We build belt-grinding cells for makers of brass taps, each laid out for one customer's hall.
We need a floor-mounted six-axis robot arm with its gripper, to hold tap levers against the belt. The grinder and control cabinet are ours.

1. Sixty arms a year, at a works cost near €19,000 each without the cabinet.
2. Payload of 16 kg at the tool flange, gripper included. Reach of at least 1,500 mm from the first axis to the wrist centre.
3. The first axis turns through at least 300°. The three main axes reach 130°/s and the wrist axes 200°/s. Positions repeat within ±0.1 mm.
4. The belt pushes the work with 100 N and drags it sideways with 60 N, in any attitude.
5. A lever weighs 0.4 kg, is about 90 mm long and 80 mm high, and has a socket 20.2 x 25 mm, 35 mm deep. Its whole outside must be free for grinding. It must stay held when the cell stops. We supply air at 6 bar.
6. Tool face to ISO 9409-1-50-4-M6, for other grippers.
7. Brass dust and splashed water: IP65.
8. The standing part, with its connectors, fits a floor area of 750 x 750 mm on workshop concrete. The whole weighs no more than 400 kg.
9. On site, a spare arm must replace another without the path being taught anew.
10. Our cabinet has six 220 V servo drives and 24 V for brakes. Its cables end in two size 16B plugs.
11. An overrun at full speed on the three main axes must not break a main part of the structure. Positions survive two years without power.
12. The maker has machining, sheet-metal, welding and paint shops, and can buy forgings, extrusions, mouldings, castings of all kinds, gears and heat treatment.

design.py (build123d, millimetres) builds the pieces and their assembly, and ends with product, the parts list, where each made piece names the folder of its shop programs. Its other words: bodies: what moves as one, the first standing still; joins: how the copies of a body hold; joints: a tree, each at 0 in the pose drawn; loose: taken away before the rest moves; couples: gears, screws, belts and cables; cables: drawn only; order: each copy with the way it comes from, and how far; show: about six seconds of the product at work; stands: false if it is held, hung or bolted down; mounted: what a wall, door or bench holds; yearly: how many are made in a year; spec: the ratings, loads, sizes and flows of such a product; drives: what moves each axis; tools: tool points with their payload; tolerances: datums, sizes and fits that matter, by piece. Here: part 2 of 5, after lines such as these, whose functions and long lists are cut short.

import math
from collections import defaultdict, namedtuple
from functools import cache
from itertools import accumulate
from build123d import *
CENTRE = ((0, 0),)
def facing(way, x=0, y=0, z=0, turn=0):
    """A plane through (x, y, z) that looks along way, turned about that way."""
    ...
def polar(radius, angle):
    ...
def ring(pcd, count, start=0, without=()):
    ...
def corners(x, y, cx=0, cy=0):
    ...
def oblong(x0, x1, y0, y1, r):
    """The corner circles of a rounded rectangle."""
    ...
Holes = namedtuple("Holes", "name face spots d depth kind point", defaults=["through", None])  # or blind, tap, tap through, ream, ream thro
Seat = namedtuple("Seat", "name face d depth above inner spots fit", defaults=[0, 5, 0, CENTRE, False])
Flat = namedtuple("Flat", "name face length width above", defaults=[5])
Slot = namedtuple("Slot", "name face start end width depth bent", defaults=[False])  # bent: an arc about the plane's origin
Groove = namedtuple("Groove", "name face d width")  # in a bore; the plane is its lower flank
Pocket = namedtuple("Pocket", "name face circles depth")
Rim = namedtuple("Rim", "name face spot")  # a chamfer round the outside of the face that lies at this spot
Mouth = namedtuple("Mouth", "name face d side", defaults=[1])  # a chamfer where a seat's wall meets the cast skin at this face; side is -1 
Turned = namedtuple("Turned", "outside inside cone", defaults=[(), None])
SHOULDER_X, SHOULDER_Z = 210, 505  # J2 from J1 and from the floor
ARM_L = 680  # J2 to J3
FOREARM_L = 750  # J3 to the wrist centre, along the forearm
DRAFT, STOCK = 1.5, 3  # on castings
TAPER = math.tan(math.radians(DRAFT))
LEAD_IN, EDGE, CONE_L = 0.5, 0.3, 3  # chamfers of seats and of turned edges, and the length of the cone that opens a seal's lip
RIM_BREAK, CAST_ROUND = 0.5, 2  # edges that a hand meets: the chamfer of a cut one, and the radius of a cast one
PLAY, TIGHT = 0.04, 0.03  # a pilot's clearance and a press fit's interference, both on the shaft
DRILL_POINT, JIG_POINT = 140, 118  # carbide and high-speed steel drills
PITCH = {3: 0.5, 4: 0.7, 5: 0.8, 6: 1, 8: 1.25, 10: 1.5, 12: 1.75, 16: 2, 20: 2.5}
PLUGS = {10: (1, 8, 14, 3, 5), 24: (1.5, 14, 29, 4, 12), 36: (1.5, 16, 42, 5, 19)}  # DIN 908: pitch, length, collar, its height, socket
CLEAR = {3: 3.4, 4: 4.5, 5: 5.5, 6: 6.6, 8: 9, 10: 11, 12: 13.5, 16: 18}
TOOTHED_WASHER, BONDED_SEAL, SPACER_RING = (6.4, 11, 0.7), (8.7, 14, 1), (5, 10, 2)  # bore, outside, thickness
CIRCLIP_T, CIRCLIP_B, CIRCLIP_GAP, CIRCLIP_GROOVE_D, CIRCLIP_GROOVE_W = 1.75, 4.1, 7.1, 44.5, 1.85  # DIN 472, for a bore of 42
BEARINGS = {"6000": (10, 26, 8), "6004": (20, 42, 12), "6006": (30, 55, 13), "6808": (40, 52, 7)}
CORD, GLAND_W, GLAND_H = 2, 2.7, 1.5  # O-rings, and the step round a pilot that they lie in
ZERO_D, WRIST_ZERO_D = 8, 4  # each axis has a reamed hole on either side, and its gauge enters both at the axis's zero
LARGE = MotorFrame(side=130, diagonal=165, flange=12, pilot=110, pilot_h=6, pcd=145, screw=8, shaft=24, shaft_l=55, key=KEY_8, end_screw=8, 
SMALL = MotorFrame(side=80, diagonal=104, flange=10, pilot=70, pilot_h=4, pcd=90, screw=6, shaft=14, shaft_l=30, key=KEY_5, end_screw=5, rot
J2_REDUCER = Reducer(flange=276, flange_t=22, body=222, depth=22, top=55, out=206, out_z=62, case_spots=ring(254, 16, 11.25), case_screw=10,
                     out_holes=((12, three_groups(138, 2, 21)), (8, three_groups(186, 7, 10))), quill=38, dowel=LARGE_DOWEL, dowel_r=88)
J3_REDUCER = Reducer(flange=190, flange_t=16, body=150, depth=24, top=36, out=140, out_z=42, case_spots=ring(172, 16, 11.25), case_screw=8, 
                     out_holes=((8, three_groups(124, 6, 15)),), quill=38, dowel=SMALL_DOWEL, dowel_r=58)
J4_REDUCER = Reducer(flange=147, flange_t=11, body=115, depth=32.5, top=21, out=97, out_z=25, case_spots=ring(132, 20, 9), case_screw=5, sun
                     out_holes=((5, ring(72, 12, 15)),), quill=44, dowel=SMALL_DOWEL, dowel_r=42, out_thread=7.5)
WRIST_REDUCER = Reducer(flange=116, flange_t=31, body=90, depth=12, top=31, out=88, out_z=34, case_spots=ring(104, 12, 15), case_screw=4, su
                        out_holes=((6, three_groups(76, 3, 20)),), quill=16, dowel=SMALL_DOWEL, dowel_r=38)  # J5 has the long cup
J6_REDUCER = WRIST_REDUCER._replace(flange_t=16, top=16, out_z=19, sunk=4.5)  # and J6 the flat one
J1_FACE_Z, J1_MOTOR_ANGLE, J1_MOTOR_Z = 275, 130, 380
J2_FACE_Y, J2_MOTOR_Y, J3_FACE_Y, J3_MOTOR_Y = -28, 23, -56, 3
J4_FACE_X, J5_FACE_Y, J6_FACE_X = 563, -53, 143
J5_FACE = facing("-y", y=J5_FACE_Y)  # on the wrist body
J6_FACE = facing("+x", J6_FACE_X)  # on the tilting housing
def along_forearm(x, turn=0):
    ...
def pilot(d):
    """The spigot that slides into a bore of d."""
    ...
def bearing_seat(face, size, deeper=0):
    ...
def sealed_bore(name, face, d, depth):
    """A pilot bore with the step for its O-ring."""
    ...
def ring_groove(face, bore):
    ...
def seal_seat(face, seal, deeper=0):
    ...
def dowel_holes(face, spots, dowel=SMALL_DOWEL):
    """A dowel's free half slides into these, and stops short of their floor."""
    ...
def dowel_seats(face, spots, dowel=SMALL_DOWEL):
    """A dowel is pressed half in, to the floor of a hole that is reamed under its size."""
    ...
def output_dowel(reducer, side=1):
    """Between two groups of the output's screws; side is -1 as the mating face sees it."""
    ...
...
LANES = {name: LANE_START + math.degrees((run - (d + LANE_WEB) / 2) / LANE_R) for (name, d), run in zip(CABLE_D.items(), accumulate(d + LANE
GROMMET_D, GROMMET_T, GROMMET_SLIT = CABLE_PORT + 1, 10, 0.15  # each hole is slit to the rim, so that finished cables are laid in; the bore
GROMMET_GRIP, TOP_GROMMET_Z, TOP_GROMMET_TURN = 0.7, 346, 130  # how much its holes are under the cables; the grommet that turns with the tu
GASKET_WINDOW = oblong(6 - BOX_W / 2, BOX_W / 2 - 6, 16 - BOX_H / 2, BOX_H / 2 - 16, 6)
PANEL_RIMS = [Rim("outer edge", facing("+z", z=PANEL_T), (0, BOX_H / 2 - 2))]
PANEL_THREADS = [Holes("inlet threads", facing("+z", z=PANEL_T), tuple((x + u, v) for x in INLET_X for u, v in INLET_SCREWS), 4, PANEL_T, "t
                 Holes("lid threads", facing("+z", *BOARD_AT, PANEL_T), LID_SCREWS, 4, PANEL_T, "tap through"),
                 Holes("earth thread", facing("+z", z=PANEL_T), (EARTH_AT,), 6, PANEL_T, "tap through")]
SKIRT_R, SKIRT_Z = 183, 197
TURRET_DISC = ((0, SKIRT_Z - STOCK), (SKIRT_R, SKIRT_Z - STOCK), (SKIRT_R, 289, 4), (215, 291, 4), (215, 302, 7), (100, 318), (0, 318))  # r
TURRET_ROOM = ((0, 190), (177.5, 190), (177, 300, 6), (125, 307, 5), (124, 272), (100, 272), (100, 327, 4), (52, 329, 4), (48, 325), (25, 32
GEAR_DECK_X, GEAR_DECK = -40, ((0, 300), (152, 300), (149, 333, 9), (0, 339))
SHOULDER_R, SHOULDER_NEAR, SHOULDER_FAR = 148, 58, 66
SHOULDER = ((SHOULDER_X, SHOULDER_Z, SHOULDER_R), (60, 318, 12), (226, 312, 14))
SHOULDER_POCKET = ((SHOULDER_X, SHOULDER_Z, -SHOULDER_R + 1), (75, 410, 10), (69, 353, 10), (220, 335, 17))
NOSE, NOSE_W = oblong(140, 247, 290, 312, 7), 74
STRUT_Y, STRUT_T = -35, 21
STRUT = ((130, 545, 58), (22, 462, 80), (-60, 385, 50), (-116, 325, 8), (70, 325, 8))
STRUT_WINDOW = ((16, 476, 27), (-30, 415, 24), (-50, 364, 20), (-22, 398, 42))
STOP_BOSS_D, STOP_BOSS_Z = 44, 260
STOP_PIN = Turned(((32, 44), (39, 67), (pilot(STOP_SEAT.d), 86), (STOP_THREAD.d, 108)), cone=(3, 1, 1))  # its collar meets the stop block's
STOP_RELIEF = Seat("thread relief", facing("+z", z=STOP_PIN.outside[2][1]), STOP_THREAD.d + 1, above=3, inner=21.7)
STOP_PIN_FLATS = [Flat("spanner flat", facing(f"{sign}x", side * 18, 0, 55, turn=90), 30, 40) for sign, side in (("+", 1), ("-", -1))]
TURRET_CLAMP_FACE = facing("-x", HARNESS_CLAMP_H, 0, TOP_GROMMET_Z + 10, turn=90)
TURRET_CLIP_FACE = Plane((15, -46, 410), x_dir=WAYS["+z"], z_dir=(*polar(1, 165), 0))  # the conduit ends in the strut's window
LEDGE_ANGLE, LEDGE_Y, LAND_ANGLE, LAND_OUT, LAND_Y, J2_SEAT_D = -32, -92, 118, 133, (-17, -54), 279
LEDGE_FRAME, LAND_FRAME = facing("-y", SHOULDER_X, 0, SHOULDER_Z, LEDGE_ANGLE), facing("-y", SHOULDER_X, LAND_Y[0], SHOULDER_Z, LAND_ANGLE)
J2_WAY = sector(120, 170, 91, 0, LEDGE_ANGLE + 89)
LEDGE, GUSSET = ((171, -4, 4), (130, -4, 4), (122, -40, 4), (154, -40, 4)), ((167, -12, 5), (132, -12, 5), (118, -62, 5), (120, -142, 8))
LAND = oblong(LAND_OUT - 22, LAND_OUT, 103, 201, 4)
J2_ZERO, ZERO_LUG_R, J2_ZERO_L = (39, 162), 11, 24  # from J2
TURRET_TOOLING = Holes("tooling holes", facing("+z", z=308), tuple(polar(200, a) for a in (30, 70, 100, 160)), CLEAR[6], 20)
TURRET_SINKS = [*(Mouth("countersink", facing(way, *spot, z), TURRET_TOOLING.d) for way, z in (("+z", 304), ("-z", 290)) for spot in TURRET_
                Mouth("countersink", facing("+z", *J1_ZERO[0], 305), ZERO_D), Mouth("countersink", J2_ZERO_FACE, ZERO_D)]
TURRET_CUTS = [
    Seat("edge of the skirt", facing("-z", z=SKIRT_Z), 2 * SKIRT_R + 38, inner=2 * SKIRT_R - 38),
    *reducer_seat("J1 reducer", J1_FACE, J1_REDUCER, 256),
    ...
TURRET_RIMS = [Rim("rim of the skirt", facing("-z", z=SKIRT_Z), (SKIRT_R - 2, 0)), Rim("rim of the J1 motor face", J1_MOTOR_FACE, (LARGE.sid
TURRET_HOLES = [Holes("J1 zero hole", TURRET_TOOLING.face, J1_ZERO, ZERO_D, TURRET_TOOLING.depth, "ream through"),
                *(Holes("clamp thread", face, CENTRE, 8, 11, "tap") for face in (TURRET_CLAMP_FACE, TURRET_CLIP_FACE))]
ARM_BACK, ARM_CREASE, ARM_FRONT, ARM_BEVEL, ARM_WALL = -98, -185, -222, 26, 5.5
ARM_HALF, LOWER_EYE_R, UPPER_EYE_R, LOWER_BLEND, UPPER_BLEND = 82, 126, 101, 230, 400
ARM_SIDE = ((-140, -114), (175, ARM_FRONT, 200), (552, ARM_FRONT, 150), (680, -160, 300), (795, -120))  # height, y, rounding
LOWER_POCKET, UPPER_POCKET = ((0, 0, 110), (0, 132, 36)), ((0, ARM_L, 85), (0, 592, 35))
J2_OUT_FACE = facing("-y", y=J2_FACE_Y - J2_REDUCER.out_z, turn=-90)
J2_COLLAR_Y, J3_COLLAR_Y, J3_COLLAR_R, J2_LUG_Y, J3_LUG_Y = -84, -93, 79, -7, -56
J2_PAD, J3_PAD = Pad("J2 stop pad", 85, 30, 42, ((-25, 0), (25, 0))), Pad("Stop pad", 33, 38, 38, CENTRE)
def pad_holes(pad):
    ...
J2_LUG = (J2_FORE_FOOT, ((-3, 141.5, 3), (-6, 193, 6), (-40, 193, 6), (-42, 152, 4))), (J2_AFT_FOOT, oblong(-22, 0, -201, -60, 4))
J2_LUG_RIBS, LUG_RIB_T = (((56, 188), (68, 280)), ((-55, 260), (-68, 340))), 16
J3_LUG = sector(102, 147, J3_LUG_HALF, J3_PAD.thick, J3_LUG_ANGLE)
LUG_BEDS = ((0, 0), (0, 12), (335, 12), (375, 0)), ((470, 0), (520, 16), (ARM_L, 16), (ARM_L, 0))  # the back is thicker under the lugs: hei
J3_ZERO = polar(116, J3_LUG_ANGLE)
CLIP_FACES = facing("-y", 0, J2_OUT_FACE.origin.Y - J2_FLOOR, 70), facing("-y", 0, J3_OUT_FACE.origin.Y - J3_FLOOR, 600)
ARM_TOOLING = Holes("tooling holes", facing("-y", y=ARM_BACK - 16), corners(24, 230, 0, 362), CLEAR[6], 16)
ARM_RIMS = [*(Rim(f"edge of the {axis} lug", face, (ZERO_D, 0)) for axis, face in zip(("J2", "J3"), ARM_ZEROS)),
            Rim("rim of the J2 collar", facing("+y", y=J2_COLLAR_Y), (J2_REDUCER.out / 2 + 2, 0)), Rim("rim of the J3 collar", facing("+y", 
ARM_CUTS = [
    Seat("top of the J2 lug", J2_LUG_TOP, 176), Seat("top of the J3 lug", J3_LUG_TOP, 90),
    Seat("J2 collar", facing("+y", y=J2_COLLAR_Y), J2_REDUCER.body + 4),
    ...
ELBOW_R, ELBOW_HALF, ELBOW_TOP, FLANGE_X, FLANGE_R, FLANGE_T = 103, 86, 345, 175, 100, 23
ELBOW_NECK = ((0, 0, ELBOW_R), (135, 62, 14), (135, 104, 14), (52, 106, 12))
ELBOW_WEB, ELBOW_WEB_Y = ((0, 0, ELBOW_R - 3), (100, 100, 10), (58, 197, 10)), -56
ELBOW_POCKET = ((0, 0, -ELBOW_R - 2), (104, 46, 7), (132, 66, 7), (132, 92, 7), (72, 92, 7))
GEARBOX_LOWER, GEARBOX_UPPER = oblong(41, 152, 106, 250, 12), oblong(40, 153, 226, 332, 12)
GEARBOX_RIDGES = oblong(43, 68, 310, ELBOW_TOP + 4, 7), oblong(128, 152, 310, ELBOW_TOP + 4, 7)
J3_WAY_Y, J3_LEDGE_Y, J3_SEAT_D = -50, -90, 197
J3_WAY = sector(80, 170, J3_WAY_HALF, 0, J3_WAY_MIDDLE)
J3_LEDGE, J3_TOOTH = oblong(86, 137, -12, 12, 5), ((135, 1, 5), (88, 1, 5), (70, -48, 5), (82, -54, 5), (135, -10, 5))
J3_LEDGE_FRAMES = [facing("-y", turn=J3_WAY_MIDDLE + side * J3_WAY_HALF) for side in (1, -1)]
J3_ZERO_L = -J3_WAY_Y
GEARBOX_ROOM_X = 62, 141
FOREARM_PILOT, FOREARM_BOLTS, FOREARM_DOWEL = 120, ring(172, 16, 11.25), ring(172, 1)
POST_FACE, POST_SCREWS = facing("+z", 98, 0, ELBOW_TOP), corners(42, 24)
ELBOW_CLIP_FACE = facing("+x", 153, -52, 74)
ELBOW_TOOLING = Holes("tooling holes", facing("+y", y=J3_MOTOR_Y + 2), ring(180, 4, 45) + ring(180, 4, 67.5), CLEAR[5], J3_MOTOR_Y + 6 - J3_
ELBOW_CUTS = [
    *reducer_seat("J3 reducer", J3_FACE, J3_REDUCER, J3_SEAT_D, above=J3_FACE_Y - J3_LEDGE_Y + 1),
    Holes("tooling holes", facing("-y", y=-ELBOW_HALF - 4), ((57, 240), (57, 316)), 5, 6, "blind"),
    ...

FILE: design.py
ELBOW_RIMS = [Rim("rim of the flange", along_forearm(FLANGE_X), (FLANGE_R - 2, 0))]
FOREARM_X = J4_WHEEL_X + length(J4_WHEEL.blank)  # its rear nose; the rows below are radius, distance from J3, rounding
FOREARM_SKIN = ((0, FOREARM_X - 6), (36, FOREARM_X - 2), (37, 165, 4), (FLANGE_R, FLANGE_X - 2), (FLANGE_R, 199.5, 2), (68, 203.5, 6), (58, 266, 2), (55, 270, 2),
                (55, 498, 25), (75, 530, 14), (75, J4_FACE_X + 2), (50, J4_FACE_X + 4.5), (0, J4_FACE_X + 4.5))
FOREARM_ROOM = ((0, 130), (21, 130), (21, 182, 4), (58, 190, 8), (48, 266, 50), (48, 500, 20), (54.5, 522, 10), (54.5, 570), (0, 570))
FOREARM_BOSSES, FOREARM_BOSS_D, FOREARM_BOSS_H = (287, 465), 22, 70
GAUGE_PAD = facing("+y", 0, 77, 537)  # takes the gauge that sets the zero of J4
FOREARM_SEAL = seal_seat(facing("-z", z=FOREARM_X + BEARINGS["6006"][2] + 1), "Lip seal 38", deeper=CONE_L)
FLANGE_BACK = Seat("back of the flange", facing("+z", z=FLANGE_X + FLANGE_T), 2 * FLANGE_R + 6, inner=153)
FLANGE_SHOULDER = Mouth("shoulder behind the flange", FLANGE_BACK.face.offset(4.4), FLANGE_BACK.inner, -1)
FOREARM_CUTS = [
    Seat("nose", facing("-z", z=FOREARM_X), 80), bearing_seat(facing("-z", z=FOREARM_X), "6006", deeper=1), FOREARM_SEAL, Seat("way of the track ring", FOREARM_SEAL.face, 45, 18),
    Seat("flange and spigot", facing("-z", z=FLANGE_X), 2 * FLANGE_R + 6, above=12, inner=pilot(FOREARM_PILOT)),
    Holes("flange holes", facing("-z", z=FLANGE_X), FOREARM_BOLTS, CLEAR[10], FLANGE_T + STOCK), dowel_holes(facing("-z", z=FLANGE_X), FOREARM_DOWEL),
    FLANGE_BACK, FLANGE_SHOULDER,
    *reducer_seat("J4 reducer", facing("+z", z=J4_FACE_X), J4_REDUCER, 156),
    *(Holes("boss thread", facing("+x", FOREARM_BOSS_H, 0, z), CENTRE, 6, 10, "tap") for z in FOREARM_BOSSES),
    Holes("tooling hole", facing("+y", 0, 55, 492), CENTRE, 3, 2, "blind"),
    Holes("gauge threads", GAUGE_PAD, corners(10, 5), 4, 8, "tap"), Holes("zero hole", GAUGE_PAD, CENTRE, WRIST_ZERO_D, 8, "ream")]
FOREARM_RIMS = [Rim("rim of the flange", facing("-z", z=FLANGE_X), (FLANGE_R - 2, 0)), Rim("back rim of the flange", facing("+z", z=FLANGE_X + FLANGE_T), (FLANGE_R - 2, 0)),
                Rim("rim of the J4 reducer face", facing("+z", z=J4_FACE_X), (J4_REDUCER.flange / 2, 0))]
POST_T, POST_W, POST_H, POST_PLATE, POST_X, POST_EYE = 8, 20, 134, (112, 66), -38, 6
POST_BEND_Y, POST_BEND_R = 37, 10
POST_HOLES = [Holes("screw holes", facing("-z"), POST_SCREWS, CLEAR[6], POST_T),
              Holes("eye", facing("+y", POST_X, POST_BEND_Y + POST_BEND_R + POST_T, POST_H - POST_W / 2), CENTRE, POST_EYE, POST_T)]
PLACARD_OUTLINE, PLACARD_T = oblong(-73, 73, -39, 39, 10), 2

# ---------------------------------------------------------------- Wrist
ADAPTER_X = J4_FACE_X + J4_REDUCER.out_z - 3 - FOREARM_L  # from the wrist centre
NECK_PILOT, NECK_FLANGE_D, NECK_FLANGE_T, NECK_SCREWS, NECK_DOWEL = 54, 122, 10, ring(107, 24, 7.5), ring(80, 1)
WRIST_ADAPTER = Turned(((NECK_FLANGE_D, 18), (NECK_PILOT - PLAY, 23)), ((J4_REDUCER.out, 3), (30, 23)))
J4_PIN_HOLE, NECK_PIN_HOLE = output_dowel_hole(facing("-z", z=3), J4_REDUCER), dowel_seats(facing("+z", z=18), NECK_DOWEL)
WRIST_ADAPTER_CUTS = [Seat("counterbores", facing("+z", z=18), 10, 6, above=0, spots=J4_REDUCER.out_holes[0][1]), Holes("output holes", facing("+z", z=18), J4_REDUCER.out_holes[0][1], CLEAR[5], 15),
                      Holes("wrist threads", facing("+z", z=18), NECK_SCREWS, 5, 12, "tap"), NECK_PIN_HOLE, ring_groove(facing("-z", z=3), 50), J4_PIN_HOLE,
                      Holes("zero hole", facing("+y", 0, NECK_FLANGE_D / 2, 9), CENTRE, WRIST_ZERO_D, 6, "ream")]
NECK_X, BARREL_R, BARREL_FAR, GEAR_ROOM_L = ADAPTER_X + 18, 59, 55, 87
NECK_SKIN = ((0, NECK_X - 6), (21, NECK_X - 6), (NECK_FLANGE_D / 2, NECK_X - 2), (NECK_FLANGE_D / 2, NECK_X + 12), (45, NECK_X + 14, 2), (42, -65), (42, -20), (0, -20))
NECK_ROOM = ((0, NECK_X - 6), (24, NECK_X - 6), (24, NECK_X + 10, 3), (36, NECK_X + 22, 5), (35, -83, 5), (16, -76, 2), (16, -30), (0, -30))
NECK_BACK = Seat("back of the flange", facing("+x", NECK_X + NECK_FLANGE_T), NECK_FLANGE_D + 6, inner=96)
# The large port lies on the shafts' axis: the J6 shaft's front bearing, bevel gear and screw go straight in by it, and it drains the grease
WRIST_PORT, WRIST_FILLER = (facing("+x", 52, y) for y in (0, -30))
J5_BEARING_X = -J5_BEVEL_PINION.back - BEARINGS["6004"][2]  # this bearing locates the J5 shaft, and a circlip behind it takes the bevel's thrust
CIRCLIP_GROOVE = Groove("circlip groove", facing("-x", J5_BEARING_X), CIRCLIP_GROOVE_D, CIRCLIP_GROOVE_W)
WRIST_SEAL = seal_seat(CIRCLIP_GROOVE.face.offset(TRACK_L), "Lip seal 26x47")._replace(name="deep seal seat")
TRUNNION_SEAT = facing("+y", y=BARREL_FAR - TRUNNION_FLANGE_T)
J5_ZERO = ((-48, 0),)
WRIST_CUTS = [
    *reducer_seat("J5 reducer", J5_FACE, WRIST_REDUCER, 2 * BARREL_R + 6), Seat("gear room", J5_FACE, 89, GEAR_ROOM_L),
    Seat("far face", facing("+y", y=BARREL_FAR), 2 * BARREL_R + 6, above=13), Seat("flange recess", facing("+y", y=BARREL_FAR), TRUNNION_FLANGE_D + 1, TRUNNION_FLANGE_T),
    Seat("trunnion O-ring step", TRUNNION_SEAT, 40 + 2 * GLAND_W, GLAND_H), Holes("trunnion threads", TRUNNION_SEAT, TRUNNION_SCREWS, 4, 9, "tap"),
    Seat("trunnion bore", J5_FACE.offset(-GEAR_ROOM_L), 40, TRUNNION_SEAT.origin.Y - J5_FACE_Y - GEAR_ROOM_L, fit=True),
    Seat("flange face", facing("-x", NECK_X), NECK_FLANGE_D + 6, above=7), *sealed_bore("adapter", facing("-x", NECK_X), NECK_PILOT, 18),
    Seat("seal face", WRIST_SEAL.face, 52, above=8), WRIST_SEAL, bearing_seat(CIRCLIP_GROOVE.face.offset(6), "6004", deeper=6), Seat("hub opening", CIRCLIP_GROOVE.face, 38, 25), CIRCLIP_GROOVE,
    Holes("flange holes", facing("-x", NECK_X), NECK_SCREWS, CLEAR[5], NECK_FLANGE_T + STOCK), dowel_holes(facing("-x", NECK_X), NECK_DOWEL),
    Holes("zero hole", facing("+y", y=BARREL_FAR), J5_ZERO, WRIST_ZERO_D, 8, "ream"),
    NECK_BACK,
    *grease_port("wrist", WRIST_PORT, 13, above=9, d=36), *grease_port("filler", WRIST_FILLER, 10, above=9)]
CHEEK_R, CHEEK_IN, CHEEK_OUT, FORK_R, SCALLOP_R, HAND_R, HAND_FAR = 58, -85, -103, 62, 47, 57, 58
HAND_ROWS = ((30, -102, 50, 59.5, 10), (58, -99, 50, 59.5, 12), (86, -81, 54, 59.5, 28), (108, -59, 58, 59, 52))  # x, y from, y to, half height, corner
CHEEK_FACE = facing("-y", y=CHEEK_OUT)
CHEEK_SCREW_DEPTH, CHEEK_POCKET = 8, ((37, 38, 20), (29, 42, 10), (43, 48, 10))  # three pockets lie between a hub and three spokes: radius, half angle and width of their slots
CASE_SCREWS, COVER_SCREWS = corners(19, 36, 99), tuple(polar(46, a) for a in (70, 145, 215, 290))
HAND_PORTS = facing("+z", 112, 0, HAND_R - 4), facing("-z", 112, 0, 4 - HAND_R)  # sunk flush
FLUTE_X, FLUTE_FLOOR, FLUTE_DEPTH = 132, 47, 5  # four flutes in the near half of the rim, between the reducer's screws
HAND_FLUTES = [face for way, side in (("+z", 1), ("-z", -1)) for face in (facing("-y", FLUTE_X, -FLUTE_FLOOR - FLUTE_DEPTH, side * HAND_R / 2), facing(way, FLUTE_X, -HAND_R / 2, side * (FLUTE_FLOOR + FLUTE_DEPTH)))]
J5_PIN_HOLE = output_dowel_hole(facing("+y", y=CHEEK_IN - 2), WRIST_REDUCER)
HAND_CUTS = [
    Seat("cheek centre", CHEEK_FACE, 40, 5),
    *(Slot("screw pocket", CHEEK_FACE, polar(r, a - half), polar(r, a + half), wide, CHEEK_SCREW_DEPTH, True) for r, half, wide in CHEEK_POCKET for a in (0, 120, 240)),
    Holes("J5 output holes", CHEEK_FACE.offset(-CHEEK_SCREW_DEPTH), WRIST_REDUCER.out_holes[0][1], CLEAR[6], 10),
    *(Slot("rim flute", face, (-3, 0), (3, 0), 6, FLUTE_DEPTH) for face in HAND_FLUTES),
    Seat("J5 output pilot", facing("+y", y=CHEEK_IN), WRIST_REDUCER.out, 2, above=1, fit=True), J5_PIN_HOLE,
    Flat("gear case face", facing("+y", 95, HAND_FAR), 100, 100), Seat("collar recess", facing("+y", CROSS_X, HAND_FAR), 48, HAND_FAR - BARREL_FAR),
    Seat("cartridge bore", facing("+y", CROSS_X, BARREL_FAR), 40, 40, fit=True), Holes("gear case threads", facing("+y", y=HAND_FAR), CASE_SCREWS, 5, 12, "tap"),
    *reducer_seat("J6 reducer", J6_FACE, J6_REDUCER, 2 * HAND_R + 6), Seat("gear room", J6_FACE, 46, 56),
    *(cut for face in HAND_PORTS for cut in (*grease_port("J6", face, 11, above=8), Holes("grease way", face, CENTRE, 6, 32))),
    Holes("zero hole", facing("-z", J6_FACE_X - 8, 0, -HAND_R), CENTRE, WRIST_ZERO_D, 6, "ream")]
GAUGE_ROWS = ((62, -97.3, 25, (-15, 15), 6), (88, -79.2, 42, (-11, 0, 11), 3))  # holes square to the sloping flank: x, y, its slope there, their heights and their depth
GAUGE_HOLES = [Holes("gauge holes", Plane(facing("-y", x, y).location * Rot(0, slope, 0)), tuple((0, z) for z in heights), 4, depth, "blind", JIG_POINT) for x, y, slope, heights, depth in GAUGE_ROWS]
CASE_T, CASE_FLOOR, COVER_T, COVER_GASKET_T = 32, 15, 4, 0.5
CASE_OUTLINE = ((0, 0, 56), (122, -28, 17), (122, 28, 17))
COLLAR_SEAT = Seat("collar seat", facing("-z", CROSS_X), 45.2, CARTRIDGE_Y + CARTRIDGE.outside[2][1] + COLLAR_PLAY - HAND_FAR, fit=True)
IDLER_HOLE = Holes("idler pin hole", facing("-z", CROSS_X / 2), CENTRE, 10, CASE_FLOOR, "ream through")
CASE_CUTS = [Pocket("gear pocket", facing("+z", z=CASE_T), ((0, 0, 30), (CROSS_X, 0, 30)), CASE_T - CASE_FLOOR),
             Holes("screw holes", facing("+z", z=CASE_T), CASE_SCREWS, CLEAR[5], CASE_T), Holes("cover threads", facing("+z", z=CASE_T), COVER_SCREWS, 5, 14, "tap"),
             seal_seat(facing("-z"), "Lip seal 45"), Seat("bearing seat", facing("-z", z=5), BEARINGS["6808"][1], CASE_FLOOR - 4, fit=True),  # the ring floats in it, and centres the case
             COLLAR_SEAT, Seat("cartridge opening", COLLAR_SEAT.face, 38, CASE_FLOOR + 1), ring_groove(facing("-z", CROSS_X), 50),
             IDLER_HOLE, Holes("zero hole", facing("-z"), J5_ZERO, WRIST_ZERO_D, CASE_T, "ream through")]
CASE_PORTS = [Holes("grease port", facing("+x", 139, y, (CASE_FLOOR + CASE_T) / 2), CENTRE, 10, 17, "port") for y in (-20, 20)]

# ---------------------------------------------------------------- Tool flange (ISO 9409-1-50-4-M6) and gripper
TOOL_FLANGE_X = J6_FACE_X + J6_REDUCER.out_z - 2
TOOL_FLANGE = Turned(((116, 17), (63, 23)), ((J6_REDUCER.out, 2), (20, 17), (31.5, 23)))
ISO_SCREWS, ISO_PIN = ring(50, 4, 45), ring(50, 1)
J6_PIN_HOLE = output_dowel_hole(facing("-z", z=TOOL_FLANGE.inside[0][1]), J6_REDUCER)  # it is reamed right through, from the front
TOOL_FLANGE_CUTS = [Seat("counterbores", facing("+z", z=17), 11, 7, above=0, spots=J6_REDUCER.out_holes[0][1]), Holes("output holes", facing("+z", z=17), J6_REDUCER.out_holes[0][1], CLEAR[6], 15),
                    Holes("tool threads", facing("+z", z=23), ISO_SCREWS, 6, 12, "tap"), Holes("pin hole", facing("+z", z=23), ISO_PIN, 6, 8, "ream"),
                    Holes("dowel seat", facing("+z", z=17), output_dowel(J6_REDUCER), J6_PIN_HOLE.d, 15, "ream through"),
                    Holes("zero hole", facing("-x", -TOOL_FLANGE.outside[0][0] / 2, 0, 9), CENTRE, WRIST_ZERO_D, 6, "ream")]
TOOL_X = TOOL_FLANGE_X + length(TOOL_FLANGE)
BRACKET_T, VALVE_R, VALVE = 3, 86, (40, 24, 22)
BRACKET_OUTLINE = ((0, 0, 58), (63, -26, -10), (102, -10, 6), (102, 10, 6), (63, 26, -10))
BRACKET_HOLES = [(32, CENTRE), (CLEAR[6], ISO_SCREWS + ISO_PIN)]
VALVE_SCREWS = ((-15, 7), (15, 7))
BRACKET_THREADS = Holes("valve threads", facing("+z", VALVE_R, 0, BRACKET_T), VALVE_SCREWS, 3, BRACKET_T, "tap through")
VALVE_PORTS = facing("+x", VALVE[0] / 2, -4, 9), facing("+z", -11, -5, VALVE[2], turn=-90), facing("+z", 6, 0, VALVE[2], turn=-90)
ELBOW_FITTING_H, ELBOW_FITTING_L, UNION_L, Y_FITTING_L, Y_PITCH, PUSHED_IN = 11, 16, 40, 26, 12, 11
GRIPPER_ADAPTER = Turned(((31.5 - PLAY, 8), (98, 23)), ((20, 20), (30, 23)))
GRIPPER_SCREWS = ring(80, 4, 45)
GRIPPER_ADAPTER_CUTS = [Seat("counterbores", facing("+z", z=23), 11, 7, above=0, spots=ISO_SCREWS), Holes("flange holes", facing("+z", z=23), ISO_SCREWS, CLEAR[6], 15),
                        Holes("pin hole", facing("+z", z=23), ISO_PIN, 6.1, 15), Holes("gripper threads", facing("+z", z=23), GRIPPER_SCREWS, 5, 15, "tap through")]
GRIPPER_X, GRIPPER_D, GRIPPER_H, JAW_H, JAW_GAP = TOOL_X + BRACKET_T + 15, 96, 76, 16, 2.5  # the body has room for the springs that spread the jaws without air
GRIPPER_SEAM = 15  # between its cylinder cover and its housing
JAW_RELEASE, JAW_RESERVE = 2, 4  # of a jaw's stroke: inward to let go, and what is left outward when the work stops it
FINGER_X, FINGER_T, FINGER_ROUND, PRONG_OFFSET, PRONG_W, PRONG_FROM, PRONG_TO = GRIPPER_X + GRIPPER_H + JAW_H, 20, 8, -60, 20, 76, 205
FINGER_ARM = 42
# The finger thins in two steps to the tip that enters the work. Behind a land at its end the tip is lower by what the finger bends, so that it bears at both ends of the socket
PRONG_T, TIP_T, TIP_FROM, TIP_LAND, TIP_RELIEF = 16, 10, 155, 10, 0.2
FINGER_STEPS = [Flat(name, facing("+z", (x0 + x1) / 2, PRONG_OFFSET, z, turn=90), 2 * PRONG_W, x1 - x0, FINGER_T) for name, x0, x1, z in (
    ("prong", PRONG_FROM - PRONG_W / 2, PRONG_TO + 2, PRONG_T), ("tip", TIP_FROM, PRONG_TO + 2, TIP_T), ("relief", TIP_FROM, PRONG_TO - TIP_LAND, TIP_T - TIP_RELIEF))]
FINGER_ROUNDS = ((PRONG_FROM, PRONG_T), (TIP_FROM + 12, TIP_T - TIP_RELIEF))  # where each rounding runs out, and its height
JAW_RAIL, JAW_RAIL_L = ((2, 20, -14, -6), (6, 16, -6, 1)), 68  # the jaws' T rails pass each other, side by side across the body: from, to, bottom, top
FINGER_OUTLINE = ((3, 21, 3), (3, -77, 3), (59, -77, 3), (66, -74, -4), (PRONG_TO - 2, -68, 2), (PRONG_TO - 2, -52, 2), (66, -46, -4), (59, -43, 3), (FINGER_ARM + 5, -35, -5), (FINGER_ARM - 3, 21, 3))
FINGER_SCREWS, FINGER_TOOLING, ROUNDING_PILOT = corners(13, FINGER_T / 4, 0, FINGER_T / 2), ((20, -26), (46, -62)), 2
FINGER_HOLES = Holes("screw holes", facing("-x"), tuple((z, y) for y, z in FINGER_SCREWS), CLEAR[5], FINGER_ARM)
KNEE_X, KNEE_THREAD = 55, 12  # a cross screw in each finger's knee, whose tip is the point that the cell is taught by
KNEE_FACE = facing("+y", KNEE_X, PRONG_OFFSET + PRONG_W, FINGER_T / 2)
KNEE_HOLES = [Holes("knee hole", KNEE_FACE, CENTRE, CLEAR[5], 2 * PRONG_W - KNEE_THREAD, "blind"),
              Holes("knee thread", facing("-y", KNEE_X, PRONG_OFFSET - PRONG_W, FINGER_T / 2), CENTRE, 5, KNEE_THREAD, "tap through")]
JAW_THREADS = [(x, JAW_GAP + y) for x, y in FINGER_SCREWS]
GRIPPER_PORTS = facing("-y", 0, 1 - GRIPPER_D / 2, 22), facing("-x", 1 - GRIPPER_D / 2, 0, 8, turn=-90)
LEVER_X, LEVER_L, LEVER_D = 463, 72, 31
LEVER_SOCKET = oblong(-PRONG_W / 2 - 0.1, PRONG_W / 2 + 0.1, -JAW_GAP - TIP_T, JAW_GAP + TIP_T, 3)  # its flats take the belt's torque
LEVER_BLADE = ((4, 4, 68, 12), (18, 26, 68, 12), (32, 50, 70, 12), (48, 62, 76, 11), (72, 72, 82, 10))  # from the hub's axis, z from, z to, half width


# ================================================================ Sketches and features that several pieces share
def tangents(circles, grow=0):
    """The arcs (start, middle, end, centre, radius) of a belt laid anticlockwise round circles (x, y, r); a negative r is a hollow."""
    circles = [(x, y, r + grow) for x, y, r in circles]
    normals = [math.degrees(math.atan2(b[1] - a[1], b[0] - a[0]) - math.acos(max(-1, min(1, round((a[2] - b[2]) / math.dist(a[:2], b[:2]), 12))))) for a, b in zip(circles, circles[1:] + circles[:1])]
    arcs = []
    for k, (x, y, r) in enumerate(circles):
        sweep = (normals[k] - normals[k - 1]) % math.copysign(360, r)
        arcs.append((*((x + u, y + v) for u, v in (polar(r, normals[k - 1] + sweep * share) for share in (0, 0.5, 1))), (x, y), r))
    return arcs


def outline(circles, plane=Plane.XY, grow=0):
    arcs, edges = tangents(circles, grow), []
    for arc, following in zip(arcs, arcs[1:] + arcs[:1]):
        edges.append(Edge.make_three_point_arc(*arc[:3]))
        if math.dist(arc[2], following[0]) > 1e-4:
            edges.append(Edge.make_line(arc[2], following[0]))
    return plane * Face(Wire(edges))


def section(rows, plane=Plane.XZ):
    """A polygon through rows (u, v) or (u, v, rounding)."""
    with BuildSketch(plane) as sketch:
        with BuildLine():
            Polyline(*(row[:2] for row in rows), close=True)
        make_face()
        for u, v, radius in (row for row in rows if len(row) == 3):
            fillet(sketch.vertices().sort_by_distance((u, v, 0))[0], radius)
    return sketch.sketch


def spun(rows, plane=Plane.XY):
    """A body of revolution about the plane's normal, through rows (radius, height, rounding)."""
    with BuildPart() as body:
        revolve(section(rows), Axis.Z)
    return plane * body.part


def rod(d, z0, z1, plane=Plane.XY, at=(0, 0)):
    return Solid.make_cylinder(d / 2, z1 - z0, Plane(plane.from_local_coords((*at, z0)), plane.x_dir, plane.z_dir))


def block(x0, x1, y0, y1, z0, z1):
    return Solid.make_box(x1 - x0, y1 - y0, z1 - z0, Plane((x0, y0, z0)))


def drafted(circles, plane, up, down=0, edge=0):
    """A lump of a casting: it tapers away from the plane on both sides, and its far edges are rounded."""
    levels = sorted({-down, 0, up})
    with BuildPart() as lump:
        loft([outline(circles, plane.offset(z), -abs(z) * TAPER) for z in levels], ruled=True)
        if edge:
            ends = lump.faces().filter_by(plane).sort_by(Axis(plane.origin, plane.z_dir))
            fillet([e for face, z in ((ends[0], down), (ends[-1], up)) if z for e in face.edges()], edge)
    return lump.part


def steps_profile(steps, sign):
    """Points (radius, z) along the steps of a turned outside (sign 1) or bore (-1), with every proud edge chamfered."""
    points, z0 = [], 0
    for k, (d, z1) in enumerate(steps):
        before, after = (sign * (d - steps[n][0]) / 2 if 0 <= n < len(steps) else d for n in (k - 1, k + 1))  # a step lower than the chamfer is only a ramp
        points += [(d / 2 - sign * EDGE, z0)] * (before > EDGE) + [(d / 2, z0 + EDGE * (before > 0))]
        points += [(d / 2, z1 - EDGE * (after > 0))] + [(d / 2 - sign * EDGE, z1)] * (after > EDGE)
        z0 = z1
    return points


def outer_profile(turned):
    points = steps_profile(turned.outside, 1)
    if turned.cone:
        (d, z), fall, long = turned.outside[turned.cone[0]], *turned.cone[1:]
        k = points.index((d / 2, z - EDGE))
        points[k:k + 2] = (d / 2, z - long), (d / 2 - fall, z)
    return points


def turned_section(turned):
    inside = steps_profile(turned.inside, -1) or [(0, 0), (0, length(turned))]
    return section(outer_profile(turned) + inside[::-1])


def pilot_drill(holes):
    """Diameter and full depth of the drill that opens these holes, and their thread's pitch."""
    pitch = PLUGS[holes.d][0] if holes.kind == "port" else PITCH[holes.d] if "tap" in holes.kind else 0
    d = round(holes.d - 0.2 * ("ream" in holes.kind) - pitch + 0.001, 1)
    return d, holes.depth + {"tap": 2 * pitch, "port": 2 * pitch, "ream": 1}.get(holes.kind, 0), pitch


def removed_by(cut):
    """The solids that a machined feature takes away."""
    if isinstance(cut, Flat):
        return [cut.face * block(-cut.length / 2, cut.length / 2, -cut.width / 2, cut.width / 2, 0, cut.above)]
    if isinstance(cut, Pocket):
        return [Solid.extrude(outline(cut.circles, cut.face), -cut.face.z_dir * cut.depth)]
    if isinstance(cut, Groove):
        return [rod(cut.d, 0, cut.width, cut.face)]
    if isinstance(cut, Slot):
        with BuildSketch(cut.face) as slot:
            with BuildLine(mode=Mode.PRIVATE) as path:
                RadiusArc(cut.start, cut.end, -math.hypot(*cut.start)) if cut.bent else Line(cut.start, cut.end)
            SlotArc(path.wire(), cut.width)
        return [Solid.extrude(slot.sketch.face(), -cut.face.z_dir * cut.depth)]
    r = cut.d / 2
    if isinstance(cut, Seat):
        wall = [(r, -LEAD_IN), (r + LEAD_IN, 0), (r + LEAD_IN, cut.above)] if cut.fit else [(r, cut.above)]
        rows = [(cut.inner / 2, -cut.depth), (r, -cut.depth), *wall, (cut.inner / 2, cut.above)]
    elif isinstance(cut, Mouth):
        return [spun([(r + cut.side * out, z) for out, z in ((-0.2, -RIM_BREAK - 0.2), (RIM_BREAK + 2, 2), (-0.2, 2))], cut.face)]
    elif "through" in cut.kind:
        rows = [(0, -cut.depth - 0.5), (r, -cut.depth - 0.5), (r, 0.5), (0, 0.5)]
    else:
        d, depth, _ = pilot_drill(cut)
        step = [(d / 2, -depth), (d / 2, -cut.depth)] if depth > cut.depth else []
        rows = [(0, -depth - d / 2 / math.tan(math.radians((cut.point or DRILL_POINT) / 2))), *step, (r, -cut.depth), (r, 0.5), (0, 0.5)]
    tool = spun(rows).solid()
    return [cut.face.location * Pos(*spot) * tool for spot in cut.spots]


def machine(cuts):
    """Cuts the features out of the part that is being built."""
    for cut in cuts:
        add(removed_by(cut), mode=Mode.SUBTRACT, clean=cut is cuts[-1])


def hexagon(across_flats, z):
    with BuildSketch(Plane.XY.offset(z)) as sketch:
        RegularPolygon(across_flats / 2, 6, major_radius=False)
    return sketch.sketch


def flank(module, teeth, backlash, tip=1):
    """Points (radius, half the tooth's angle) up an involute flank of 20 degrees, from the root."""
    pitch_r = module * teeth / 2
    base_r, root_r = pitch_r * math.cos(math.radians(20)), pitch_r - 1.25 * module
    involute = lambda r: math.tan(a := math.acos(min(1, base_r / r))) - a
    half = (math.pi / 2 - backlash) / teeth + involute(pitch_r)
    return [(r, math.degrees(half - involute(r))) for r in (root_r + (1.25 + tip) * module * k / 5 for k in range(6))]


def toothed(gear):
    """The outline of a spur gear, with a tooth on +x."""
    points, edges = flank(gear.module, gear.teeth, gear.backlash), []
    for k in range(gear.teeth):
        at, following = 360 * k / gear.teeth, 360 * (k + 1) / gear.teeth
        rising, falling = [polar(r, at - a) for r, a in points], [polar(r, at + a) for r, a in points[::-1]]
        edges += [Edge.make_spline([Vector(p) for p in rising]), Edge.make_line(rising[-1], falling[0]),
                  Edge.make_spline([Vector(p) for p in falling]), Edge.make_line(falling[-1], polar(points[0][0], following - points[0][1]))]
    return Wire(edges)


def keyway(bore, key, z0, z1):
    return block(0, bore / 2 + key.in_hub, -key.width / 2, key.width / 2, z0, z1)


def set_screw_thread(gear):
    hub = next(d for d, z in gear.blank.outside if z > gear.set_screw)
    return Holes("set screw thread", facing("+y", 0, hub / 2, gear.set_screw), CENTRE, 4, (hub - gear.bore) / 2, "tap through")


def turned_piece(turned, cuts=()):
    with BuildPart() as piece:
        revolve(turned_section(turned), Axis.Z)
        machine(cuts)
    return piece.part


def spur_gear(gear, cuts=()):
    with BuildPart() as wheel:
        revolve(turned_section(gear.blank), Axis.Z)
        gaps = Face(Wire.make_circle(gear.module * (gear.teeth / 2 + 2)), [toothed(gear)])
        extrude(Pos(0, 0, gear.z0) * gaps, gear.z1 - gear.z0, dir=(0, 0, 1), mode=Mode.SUBTRACT)
        if gear.key:
            add(keyway(gear.bore, gear.key, 0, length(gear.blank)), mode=Mode.SUBTRACT)
        machine([set_screw_thread(gear)] if gear.set_screw else cuts)
    return wheel.part


def flat_piece(circles, thickness, holes=(), windows=()):
    """A piece cut from sheet: holes are (diameter, spots), windows are outlines."""
    with BuildPart() as piece:
        extrude(outline(circles), thickness, dir=(0, 0, 1))
        for d, spots in holes:
            with Locations(*spots):
                Hole(d / 2)
        for window in windows:
            extrude(outline(window), thickness, dir=(0, 0, 1), mode=Mode.SUBTRACT)
    return piece.part


def edge_of(piece, rim):
    return piece.faces().filter_by(rim.face).sort_by_distance(rim.face.from_local_coords(rim.spot))[0].outer_wire()


def machined(casting, cuts, rims=()):
    with BuildPart() as piece:
        add(casting)
        machine(cuts)
        for rim in rims:
            chamfer(edge_of(piece, rim).edges(), RIM_BREAK)
    return piece.part


# ================================================================ Base and J1
def make_floor_plate():
    with BuildPart() as plate:
        extrude(outline(PLATE_OUTLINE), PLATE_T - PAD_T, dir=(0, 0, 1))
        chamfer(plate.edges().filter_by(Plane.XY), RIM_BREAK)
        machine(PLATE_CUTS)
    return plate.part


def make_plate_pad():
    return flat_piece(PAD_OUTLINE, PAD_T, [(CLEAR[ANCHOR_D], ANCHORS[::4])])

@cache
def base_room():
    """The hollow under the drum."""
    ceiling, deck = DRUM_TOP - BASE_ROOF, J1_OUT_FACE.origin.Z - J1_DECK - 2
    floor, top = facing("+z", z=PLATE_T - STOCK), facing("+z", z=deck + 1)
    low, inner, bore = floor.origin.Z, DRUM_R - BASE_WALL, J1_BOSS_R - J1_BOSS_WALL
    with BuildPart() as rib:
        add(drafted(((J1_BOSS_R, 0, BASE_RIB_T / 2 + 1), (DRUM_R + 10, 0, BASE_RIB_T / 2 + 1)), facing("+z", z=ceiling + 1), 0, ceiling + 1 - BASE_RIB_Z))
        extrude(section(((0, 0), (DRUM_R, 0), (DRUM_R, BASE_RIB_Z + 1), (J1_BOSS_R, BASE_RING_Z + 6), (0, BASE_RING_Z + 6))), BASE_RIB_T, both=True, mode=Mode.SUBTRACT)
    with BuildPart() as room:
        add(spun(((0, low), (inner + 4, low), (inner + 3.3, 56), (inner + 2.2, 90), (inner + 1.3, 122), (inner, ceiling, 6),
                  (J1_BOSS_R + 6, ceiling, 8), (J1_BOSS_R + 5, BASE_RING_Z, 3), (bore + 2, BASE_RING_Z, 3), (bore, deck, 4), (0, deck))))
        add(drafted(oblong(-226, 226, -235, 235, 140), floor, SILL_TOP - BASE_WALL - low, edge=3))  # under the sill and the feet
        add(drafted(oblong(BOX_X + BOX_PAD_T, -190, -63, 63, 6), floor, BOX_Z + 37 - low, edge=3))  # behind the connector box
        add(rod(CABLE_PORT + 4, -BOX_PAD_T - 10, 10, BOX_FACE))
        add(drafted([(x, y, r + BASE_WALL) for x, y, r in RECESS], top, 0, deck + 1 - RECESS_Z + BASE_WALL, 12), mode=Mode.SUBTRACT)
        add(drafted(((DRAIN_X, 0, 12.5), (RECESS_X, 0, 20)), top, 0, deck - DRAIN_Z + 20, 8), mode=Mode.SUBTRACT)  # carries the grease way
        add(drafted(oblong(-260, STOP_BLOCK_X + 28, -72, 72, 24), top, 0, deck - STOP_PAD_Z + 29, 5), mode=Mode.SUBTRACT)  # under the stop's threads
        add(drafted(((BASE_CLAMP_FACE.origin.X, 0, 16), (-190, 0, 16)), top, 0, deck + STOCK - BASE_CLAMP_FACE.origin.Z, 2), mode=Mode.SUBTRACT)  # carries the harness clamp
        add([Rot(0, 0, angle) * rib.part for angle in BASE_RIB_ANGLES], mode=Mode.SUBTRACT)
    return room.part


@cache
def base_skin():
    sole, pad = facing("+z", z=BASE_PARTING), BASE_PARTING - PLATE_T + STOCK
    with BuildPart() as foot:
        add(drafted(FOOT, sole, FOOT_TOP + 2 - BASE_PARTING, edge=4))
        add(drafted(FOOT, sole, 0, pad))
        for rib in FOOT_RIBS:
            add(drafted(rib, sole, FOOT_RIB_TOP - BASE_PARTING, edge=5))
        mirror(about=Plane.XZ)
        mirror(about=Plane.YZ)
    with BuildPart() as base:
        add(spun(((0, BASE_PARTING), (DRUM_R + 4, BASE_PARTING), (DRUM_R, DRUM_TOP, 8), (J1_BOSS_R + 2, DRUM_TOP, 8), (J1_BOSS_R, J1_BOSS_TOP + 2), (0, J1_BOSS_TOP + 2)), facing("+z", turn=180)))
        add(drafted(RECESS, facing("+z", z=DRUM_TOP + 1), 0, DRUM_TOP + 1 - RECESS_Z, 8), mode=Mode.SUBTRACT)  # the bay of the drain plug
        fillet(base.edges(Select.NEW), 4)
        add(drafted(SILL, sole, SILL_TOP - BASE_PARTING, edge=2))
        add(foot.part)
        add([drafted(DRUM_PAD, facing("+z", z=DRUM_TOP - 1, turn=angle), DRUM_PAD_H + 1, edge=1.5) for angle in DRUM_PAD_ANGLES])  # for further stops
        add(drafted(oblong(BOX_X - STOCK - 2, -200, -70, 70, 8), sole, BOX_Z + 44 - BASE_PARTING, edge=4))  # carries the connector box
    return base.part


def make_base():
    return machined(base_skin() - base_room(), [BASE_TOOLING, *BASE_CUTS, BOX_SEAT, *BASE_HOLES])


def box_skin():
    return drafted(BOX_OUTLINE, facing("+z", z=BOX_D + 2), 0, BOX_D + 4, 5)


def box_room():
    with BuildPart() as room:
        add(drafted([(x, y, r - BOX_WALL) for x, y, r in BOX_OUTLINE], facing("+z", z=BOX_D + 2), 0, BOX_D - BOX_FLOOR, 3))
        with Locations(*PANEL_SCREWS):
            add(spun(((0, 4), (9.4, 4), (7.5, BOX_D + 2), (0, BOX_D + 2))), mode=Mode.SUBTRACT)
    return room.part


def make_connector_box():
    return machined(box_skin() - box_room(), BOX_CUTS)


def make_rating_plate():
    return flat_piece(RATING_OUTLINE, RATING_T)


def make_panel_gasket():
    return flat_piece(BOX_OUTLINE, GASKET_T, [(SPACER_RING[1], PANEL_SCREWS)], [GASKET_WINDOW])


def make_battery_lid():
    return machined(flat_piece(LID_OUTLINE, LID_T, [(CLEAR[4], LID_SCREWS)]), [LID_THREADS])


def make_lid_gasket():
    return flat_piece(LID_OUTLINE, GASKET_T, [(SPACER_RING[1], LID_SCREWS)], [LID_WINDOW])


def make_cable_grommet():
    with BuildPart() as grommet:
        with BuildSketch():
            Circle(GROMMET_D / 2)
            for name, angle in LANES.items():
                with Locations(Rot(0, 0, angle) * Pos(LANE_R, 0)):
                    Circle((CABLE_D[name] - GROMMET_GRIP) / 2, mode=Mode.SUBTRACT)
                    Rectangle(LANE_R, GROMMET_SLIT, align=(Align.MIN, Align.CENTER), mode=Mode.SUBTRACT)
        extrude(amount=GROMMET_T)
    return grommet.part


def make_connector_panel():
    return machined(flat_piece(BOX_OUTLINE, PANEL_T, [(CLEAR[5], PANEL_SCREWS)], PANEL_WINDOWS), PANEL_THREADS, PANEL_RIMS)


def make_battery_board():
    return flat_piece(BOARD_OUTLINE, BOARD_T, [(3.2, BOARD_HOLES), (PEG_D, HOLDER_PEGS)])


def make_cable_sleeve():
    return turned_piece(SLEEVE, [SLEEVE_HOLES])


def make_sleeve_liner():
    return turned_piece(SLEEVE_LINER)


def make_stop_block():
    with BuildPart() as stop:
        extrude(outline(STOP_BLOCK_OUTLINE), STOP_BLOCK_H, dir=(0, 0, 1))
        machine(STOP_BLOCK_CUTS)
    return stop.part


def make_stop_pin():
    return turned_piece(STOP_PIN, [STOP_RELIEF, *STOP_PIN_FLATS])


def make_centre_gear():
    return spur_gear(CENTRE_GEAR, [CENTRE_GEAR_HOLES])


def make_j1_pinion():
    return spur_gear(J1_PINION)


# ================================================================ Turret and lower arm
def lug_way(circles, axis, floor_y, seat_d, seat, edge=1):
    """The room that one of the arm's lugs sweeps, round the boss that carries a reducer. edge is the chamfer that the boss is cast with."""
    r = seat_d / 2 - 2
    return drafted(circles, axis.offset(-ARM_BACK), 0, floor_y - ARM_BACK) - spun(((0, 0), (r + seat * TAPER, 0), (r, seat - edge), (r - edge, seat), (0, seat)), axis)


@cache
def turret_skin():
    middle, shoulder = facing("-y"), facing("-y", SHOULDER_X, 0, SHOULDER_Z)
    x, y = J1_MOTOR_XY
    half = LARGE.side / 2 + 3
    with BuildPart() as strut:
        add(drafted(STRUT, facing("-y", y=STRUT_Y - 5), STRUT_T - 5, 5, 4))
        extrude(outline(STRUT_WINDOW, middle), 100, dir=(0, -1, 0), mode=Mode.SUBTRACT)
        fillet(strut.edges(Select.NEW), 6)
    with BuildPart() as turret:
        add(spun(TURRET_DISC))
        add(spun(GEAR_DECK, facing("+z", GEAR_DECK_X)))
        fillet(turret.edges(Select.NEW), 7)
        add(strut.part)
        fillet(turret.edges(Select.NEW), 10)
        add(drafted(SHOULDER, middle, SHOULDER_NEAR, SHOULDER_FAR, 4))
        fillet(turret.edges(Select.NEW), 5)
        add(drafted(SHOULDER_POCKET, middle.offset(SHOULDER_NEAR + 6), 0, SHOULDER_NEAR - 3, 4), mode=Mode.SUBTRACT)
        add(drafted(SHOULDER_POCKET, middle.offset(-SHOULDER_FAR - 6), SHOULDER_FAR + 5, 0, 4), mode=Mode.SUBTRACT)
        seat, bore = STOCK - J2_FACE_Y, J2_REDUCER.body / 2 - STOCK
        add(lug_way(J2_WAY, shoulder, 0, J2_SEAT_D, seat) - strut.part, mode=Mode.SUBTRACT)
        add(drafted(((*J2_ZERO, ZERO_LUG_R), (J2_ZERO[0] - 22, SHOULDER_R - 4, 2), (J2_ZERO[0] + 14, SHOULDER_R - 14, 2)), shoulder, 0, J2_ZERO_L))
        add(drafted(GUSSET, LEDGE_FRAME, NOSE_W - 2, SHOULDER_FAR - 30, 2))
        add(drafted(LEDGE, LEDGE_FRAME, -LEDGE_Y, 3, 1))
        add(drafted(LAND, LAND_FRAME, LAND_Y[0] - LAND_Y[1], edge=2))
        add(spun(((0, -70), (140, -70), (138, -5, 8), (87, -5, 5), (84, -J2_MOTOR_Y - 2), (52, -J2_MOTOR_Y - 2), (51, 0), (52, 2), (bore - 1, 2, 3), (bore, seat), (136, seat), (138, 2 - LEDGE_Y), (0, 2 - LEDGE_Y)), shoulder), mode=Mode.SUBTRACT)
        add(drafted(oblong(x - half, x + half, y - half, y + half, 28), facing("+z", z=300), J1_MOTOR_Z + STOCK - 300))  # the J1 motor's pedestal
        add(spun(((0, 330), (41, 330), (40, TOP_GROMMET_Z - 2, 2), (0, TOP_GROMMET_Z - 0.5))))  # the grommet's collar
        x, _, z = TURRET_CLAMP_FACE.origin
        add(drafted(oblong(x, x + 14, 330, z + 13, 3), middle, 16, 16))  # the pads of the harness clamp and of the conduit's clip
        add(drafted(oblong(-16, 16, -9, 9, 3), TURRET_CLIP_FACE.offset(-16), 16))
        add(drafted(NOSE, middle, NOSE_W, NOSE_W, 4))
        add(spun(((0, STOP_BOSS_Z - STOCK), (STOP_BOSS_D / 2, STOP_BOSS_Z - 2), (STOP_BOSS_D / 2 + 2, 296), (0, 296)), facing("+z", STOP_R)))
    return turret.part


@cache
def turret_room():
    """The hollow round the J1 reducer and its gears."""
    with BuildPart() as room:
        add(spun(((0, 298), (140, 298), (143, 326, 4), (0, 329)), facing("+z", GEAR_DECK_X)))
        add(rod(2 * SKIRT_R - 14, 290, 340), mode=Mode.INTERSECT)
        add([spun(((0, 290), (124.5, 290), (124.5, 308, 4), (108, 312, 4), (108, 340), (0, 340))), block(40, 200, -200, 200, 290, 340)], mode=Mode.SUBTRACT)
        add(spun(TURRET_ROOM))
        add(spun(((0, -100), (39, -100, 5), (40, -45), (0, -45)), J1_MOTOR_FACE) - rod(201, 270, 340), mode=Mode.SUBTRACT)  # a cup round the pinion shuts the grease in
        add(spun(((0, -90), (29, -90), (29, -50, 5), (52, -46, 8), (52, 8), (0, 8)), J1_MOTOR_FACE))
    return room.part


def make_turret():
    return machined(turret_skin() - turret_room(), [TURRET_TOOLING, *TURRET_SINKS, *TURRET_CUTS, *TURRET_HOLES], TURRET_RIMS)


def arm_body(wall=0):
    """The arm's bevelled beam between its eyes, sloping down to both ends; with a wall, the room in it."""
    low = math.sqrt((LOWER_EYE_R + LOWER_BLEND) ** 2 - (ARM_HALF + LOWER_BLEND) ** 2) + 1
    high = ARM_L - math.sqrt((UPPER_EYE_R + UPPER_BLEND) ** 2 - (ARM_HALF + UPPER_BLEND) ** 2) - 1
    right = [(ARM_HALF + LOWER_BLEND, low, -LOWER_BLEND), (ARM_HALF + UPPER_BLEND, high, -UPPER_BLEND)]
    plan = [(0, 0, LOWER_EYE_R), *right, (0, ARM_L, UPPER_EYE_R), *((-x, z, r) for x, z, r in right[::-1])]
    lean = (ARM_BACK - ARM_CREASE) * TAPER
    levels = ((ARM_BACK - wall, 0), (ARM_CREASE + wall / 3, lean), (ARM_FRONT + wall - 1, lean + ARM_BEVEL - wall / 2))
    with BuildPart() as body:
        loft([outline(plan, facing("-y", y=y), -wall - inward) for y, inward in levels], ruled=True)
        fillet(body.edges().filter_by(Plane.XZ).group_by(Axis.Y)[1], 20 - wall)
        side = [(ARM_SIDE[0][0], 0), *((z, -y - wall, *r) for z, y, *r in ARM_SIDE), (ARM_SIDE[-1][0], 0)]
        extrude(section(side, facing("+x")), 2 * LOWER_EYE_R, both=True, mode=Mode.INTERSECT)
    return body.part


def arm_pockets():
    """The two pockets in which the reducers' screws and the conduit lie."""
    mouth = facing("-y", y=ARM_FRONT - 20)
    pockets = []
    for circles, floor in ((LOWER_POCKET, CLIP_FACES[0]), (UPPER_POCKET, CLIP_FACES[1])):
        deep = floor.origin.Y - 2 - mouth.origin.Y
        pockets.append(drafted([(x, z, r + 3) for x, z, r in circles], mouth, 0, deep, 4))
    return pockets


@cache
def arm_room():
    """The cable passage."""
    with BuildPart() as room:
        add(arm_body(ARM_WALL))
        extrude(outline(oblong(-100, 100, 118, 590, 30), facing("-y")), 300, dir=(0, -1, 0), mode=Mode.INTERSECT)
        for bed in LUG_BEDS:
            extrude(section(bed, facing("+x", y=ARM_BACK)), LOWER_EYE_R, both=True, mode=Mode.SUBTRACT)
    return room.part


def buttress(start, end):
    """A rib that slopes down from the J2 lug to the arm's side wall."""
    back, high = facing("-y", y=ARM_BACK), J2_LUG_Y - ARM_BACK - STOCK
    crest = [a + (b - a) / 20 for a, b in zip(start, end)]
    with BuildPart() as rib:
        loft([outline(((*start, LUG_RIB_T / 2), (*to, LUG_RIB_T / 2)), back.offset(-z), -z * TAPER) for to, z in ((end, 0), (crest, high))], ruled=True)
    return rib.part


@cache
def arm_skin():
    back = facing("+y", y=ARM_BACK)
    collar, seat = J2_COLLAR_Y + 2 - ARM_BACK, J2_OUT_FACE.origin.Y + STOCK - ARM_BACK
    with BuildPart() as arm:
        add(arm_body())
        fillet(arm.faces().sort_by(Axis.Y)[-1].edges(), CAST_ROUND)
        fillet([arm.edges().sort_by_distance((0, y, z))[0] for z, y in (ARM_SIDE[0], ARM_SIDE[-1])], CAST_ROUND)  # it runs on from both eyes, all round the front
        add(arm_pockets(), mode=Mode.SUBTRACT)
        fillet(arm.edges(Select.NEW), 3)
        add(spun(((110, 0), (109.5, collar), (100, collar), (99, seat, 2), (56, seat), (55, 0)), back))
        collar = J3_COLLAR_Y + 1.5 - ARM_BACK
        add(spun(((0, 0), (J3_COLLAR_R + 1, 0), (J3_COLLAR_R, collar), (68, collar), (67, 2), (0, 2)), facing("+y", 0, ARM_BACK, ARM_L)))
        for foot, circles in J2_LUG:
            add(drafted(circles, foot, 0, J2_LUG_Y + STOCK - ARM_BACK))
        add([buttress(*rib) for rib in J2_LUG_RIBS])
        add(drafted(J3_LUG, facing("-y", 0, ARM_BACK, ARM_L), 0, J3_LUG_Y + STOCK - ARM_BACK))
    return arm.part


def make_lower_arm():
    return machined(arm_skin() - arm_room(), [ARM_TOOLING, *ARM_CUTS], ARM_RIMS)


def buffer_pad(wide, high, thick, cuts=()):
    with BuildPart() as pad:
        with BuildSketch():
            Rectangle(wide, high)
        extrude(amount=thick)
        machine(cuts)
    return pad.part


def make_j1_stop_pad():
    return buffer_pad(*J1_PAD)


def make_j2_stop_pad():
    return buffer_pad(J2_PAD.wide, J2_PAD.high, J2_PAD.thick, pad_holes(J2_PAD))


def make_stop_pad():
    return buffer_pad(J3_PAD.wide, J3_PAD.high, J3_PAD.thick, pad_holes(J3_PAD))


# ================================================================ Elbow and forearm
@cache
def elbow_skin():
    middle = facing("-y")
    seat, bore, rim = STOCK - J3_FACE_Y, J3_REDUCER.body / 2 - STOCK, J3_SEAT_D / 2 - 2
    with BuildPart() as elbow:
        add(drafted([(x, z, r + 2) for x, z, r in ELBOW_NECK], middle, ELBOW_HALF, J3_MOTOR_Y + 2, 3))
        add(drafted(ELBOW_WEB, facing("-y", y=ELBOW_WEB_Y), ELBOW_HALF + ELBOW_WEB_Y, edge=4))
        add(drafted(GEARBOX_LOWER, middle, ELBOW_HALF, ELBOW_HALF, 8))
        add(drafted(GEARBOX_UPPER, middle, ELBOW_HALF + 4, ELBOW_HALF + 4, 6))
        for ridge in GEARBOX_RIDGES:
            add(drafted(ridge, middle, ELBOW_HALF - 1, ELBOW_HALF - 1, 4))
        add(spun(((0, 138), (80, 138), (FLANGE_R, 152, 6), (FLANGE_R, FLANGE_X + 2), (55, FLANGE_X + 6), (0, FLANGE_X + 6)), along_forearm(0)))
        add(drafted(((*J3_ZERO, ZERO_LUG_R), (0.9 * J3_ZERO[0], 0.9 * J3_ZERO[1], ZERO_LUG_R + 3)), middle, J3_ZERO_L))
        x, y, z = ELBOW_CLIP_FACE.origin
        add(drafted(oblong(x - 12, x + 3, z - 17, z + 17, 5), middle, 18 - y, edge=2))
        add(drafted(J3_TOOTH, J3_LEDGE_FRAMES[1], ELBOW_HALF, edge=2))
        for frame in J3_LEDGE_FRAMES:
            add(drafted(J3_LEDGE, frame.offset(ELBOW_HALF - 6), 6 - ELBOW_HALF - J3_LEDGE_Y, edge=2))
        add(spun(((0, -10), (52, -10), (51, 0), (52, 19), (bore - 1, 19, 4), (bore, seat), (rim - 1, seat), (rim, 2 - J3_LEDGE_Y), (0, 2 - J3_LEDGE_Y)), middle), mode=Mode.SUBTRACT)
        add(lug_way(J3_WAY, middle, J3_WAY_Y, J3_SEAT_D, seat, STOCK + 1), mode=Mode.SUBTRACT)  # facing leaves the open rim broken
    return elbow.part


@cache
def elbow_room():
    """The room of the three spur pairs, and the pocket in the neck."""
    rear, front = GEARBOX_ROOM_X
    up, across = polar(centres(J4_WHEEL, J4_PINION), WRIST_MOTOR_ANGLE)
    with BuildPart() as room:
        extrude(outline(((up + 10, -across, 38), (up + 10, across, 38), (-40, 38, 38), (-40, -38, 38)), along_forearm(rear)), front - rear, dir=(1, 0, 0))
        fillet(room.faces().filter_by(Axis.X).edges(), 4)
        add(rod(FOREARM_PILOT - 2 * STOCK, front - 10, FLANGE_X + 10, along_forearm(0)))
        for face in (J4_MOTOR_FACE, J5_MOTOR_FACE, J6_MOTOR_FACE):
            add(rod(SMALL.pilot - 2 * STOCK, -25, 10, face))
        add(drafted(ELBOW_POCKET, facing("-y", y=6), ELBOW_HALF - 4, 0, 4))
    return room.part


def make_elbow_housing():
    return machined(elbow_skin() - elbow_room(), [ELBOW_TOOLING, *ELBOW_CUTS], ELBOW_RIMS)
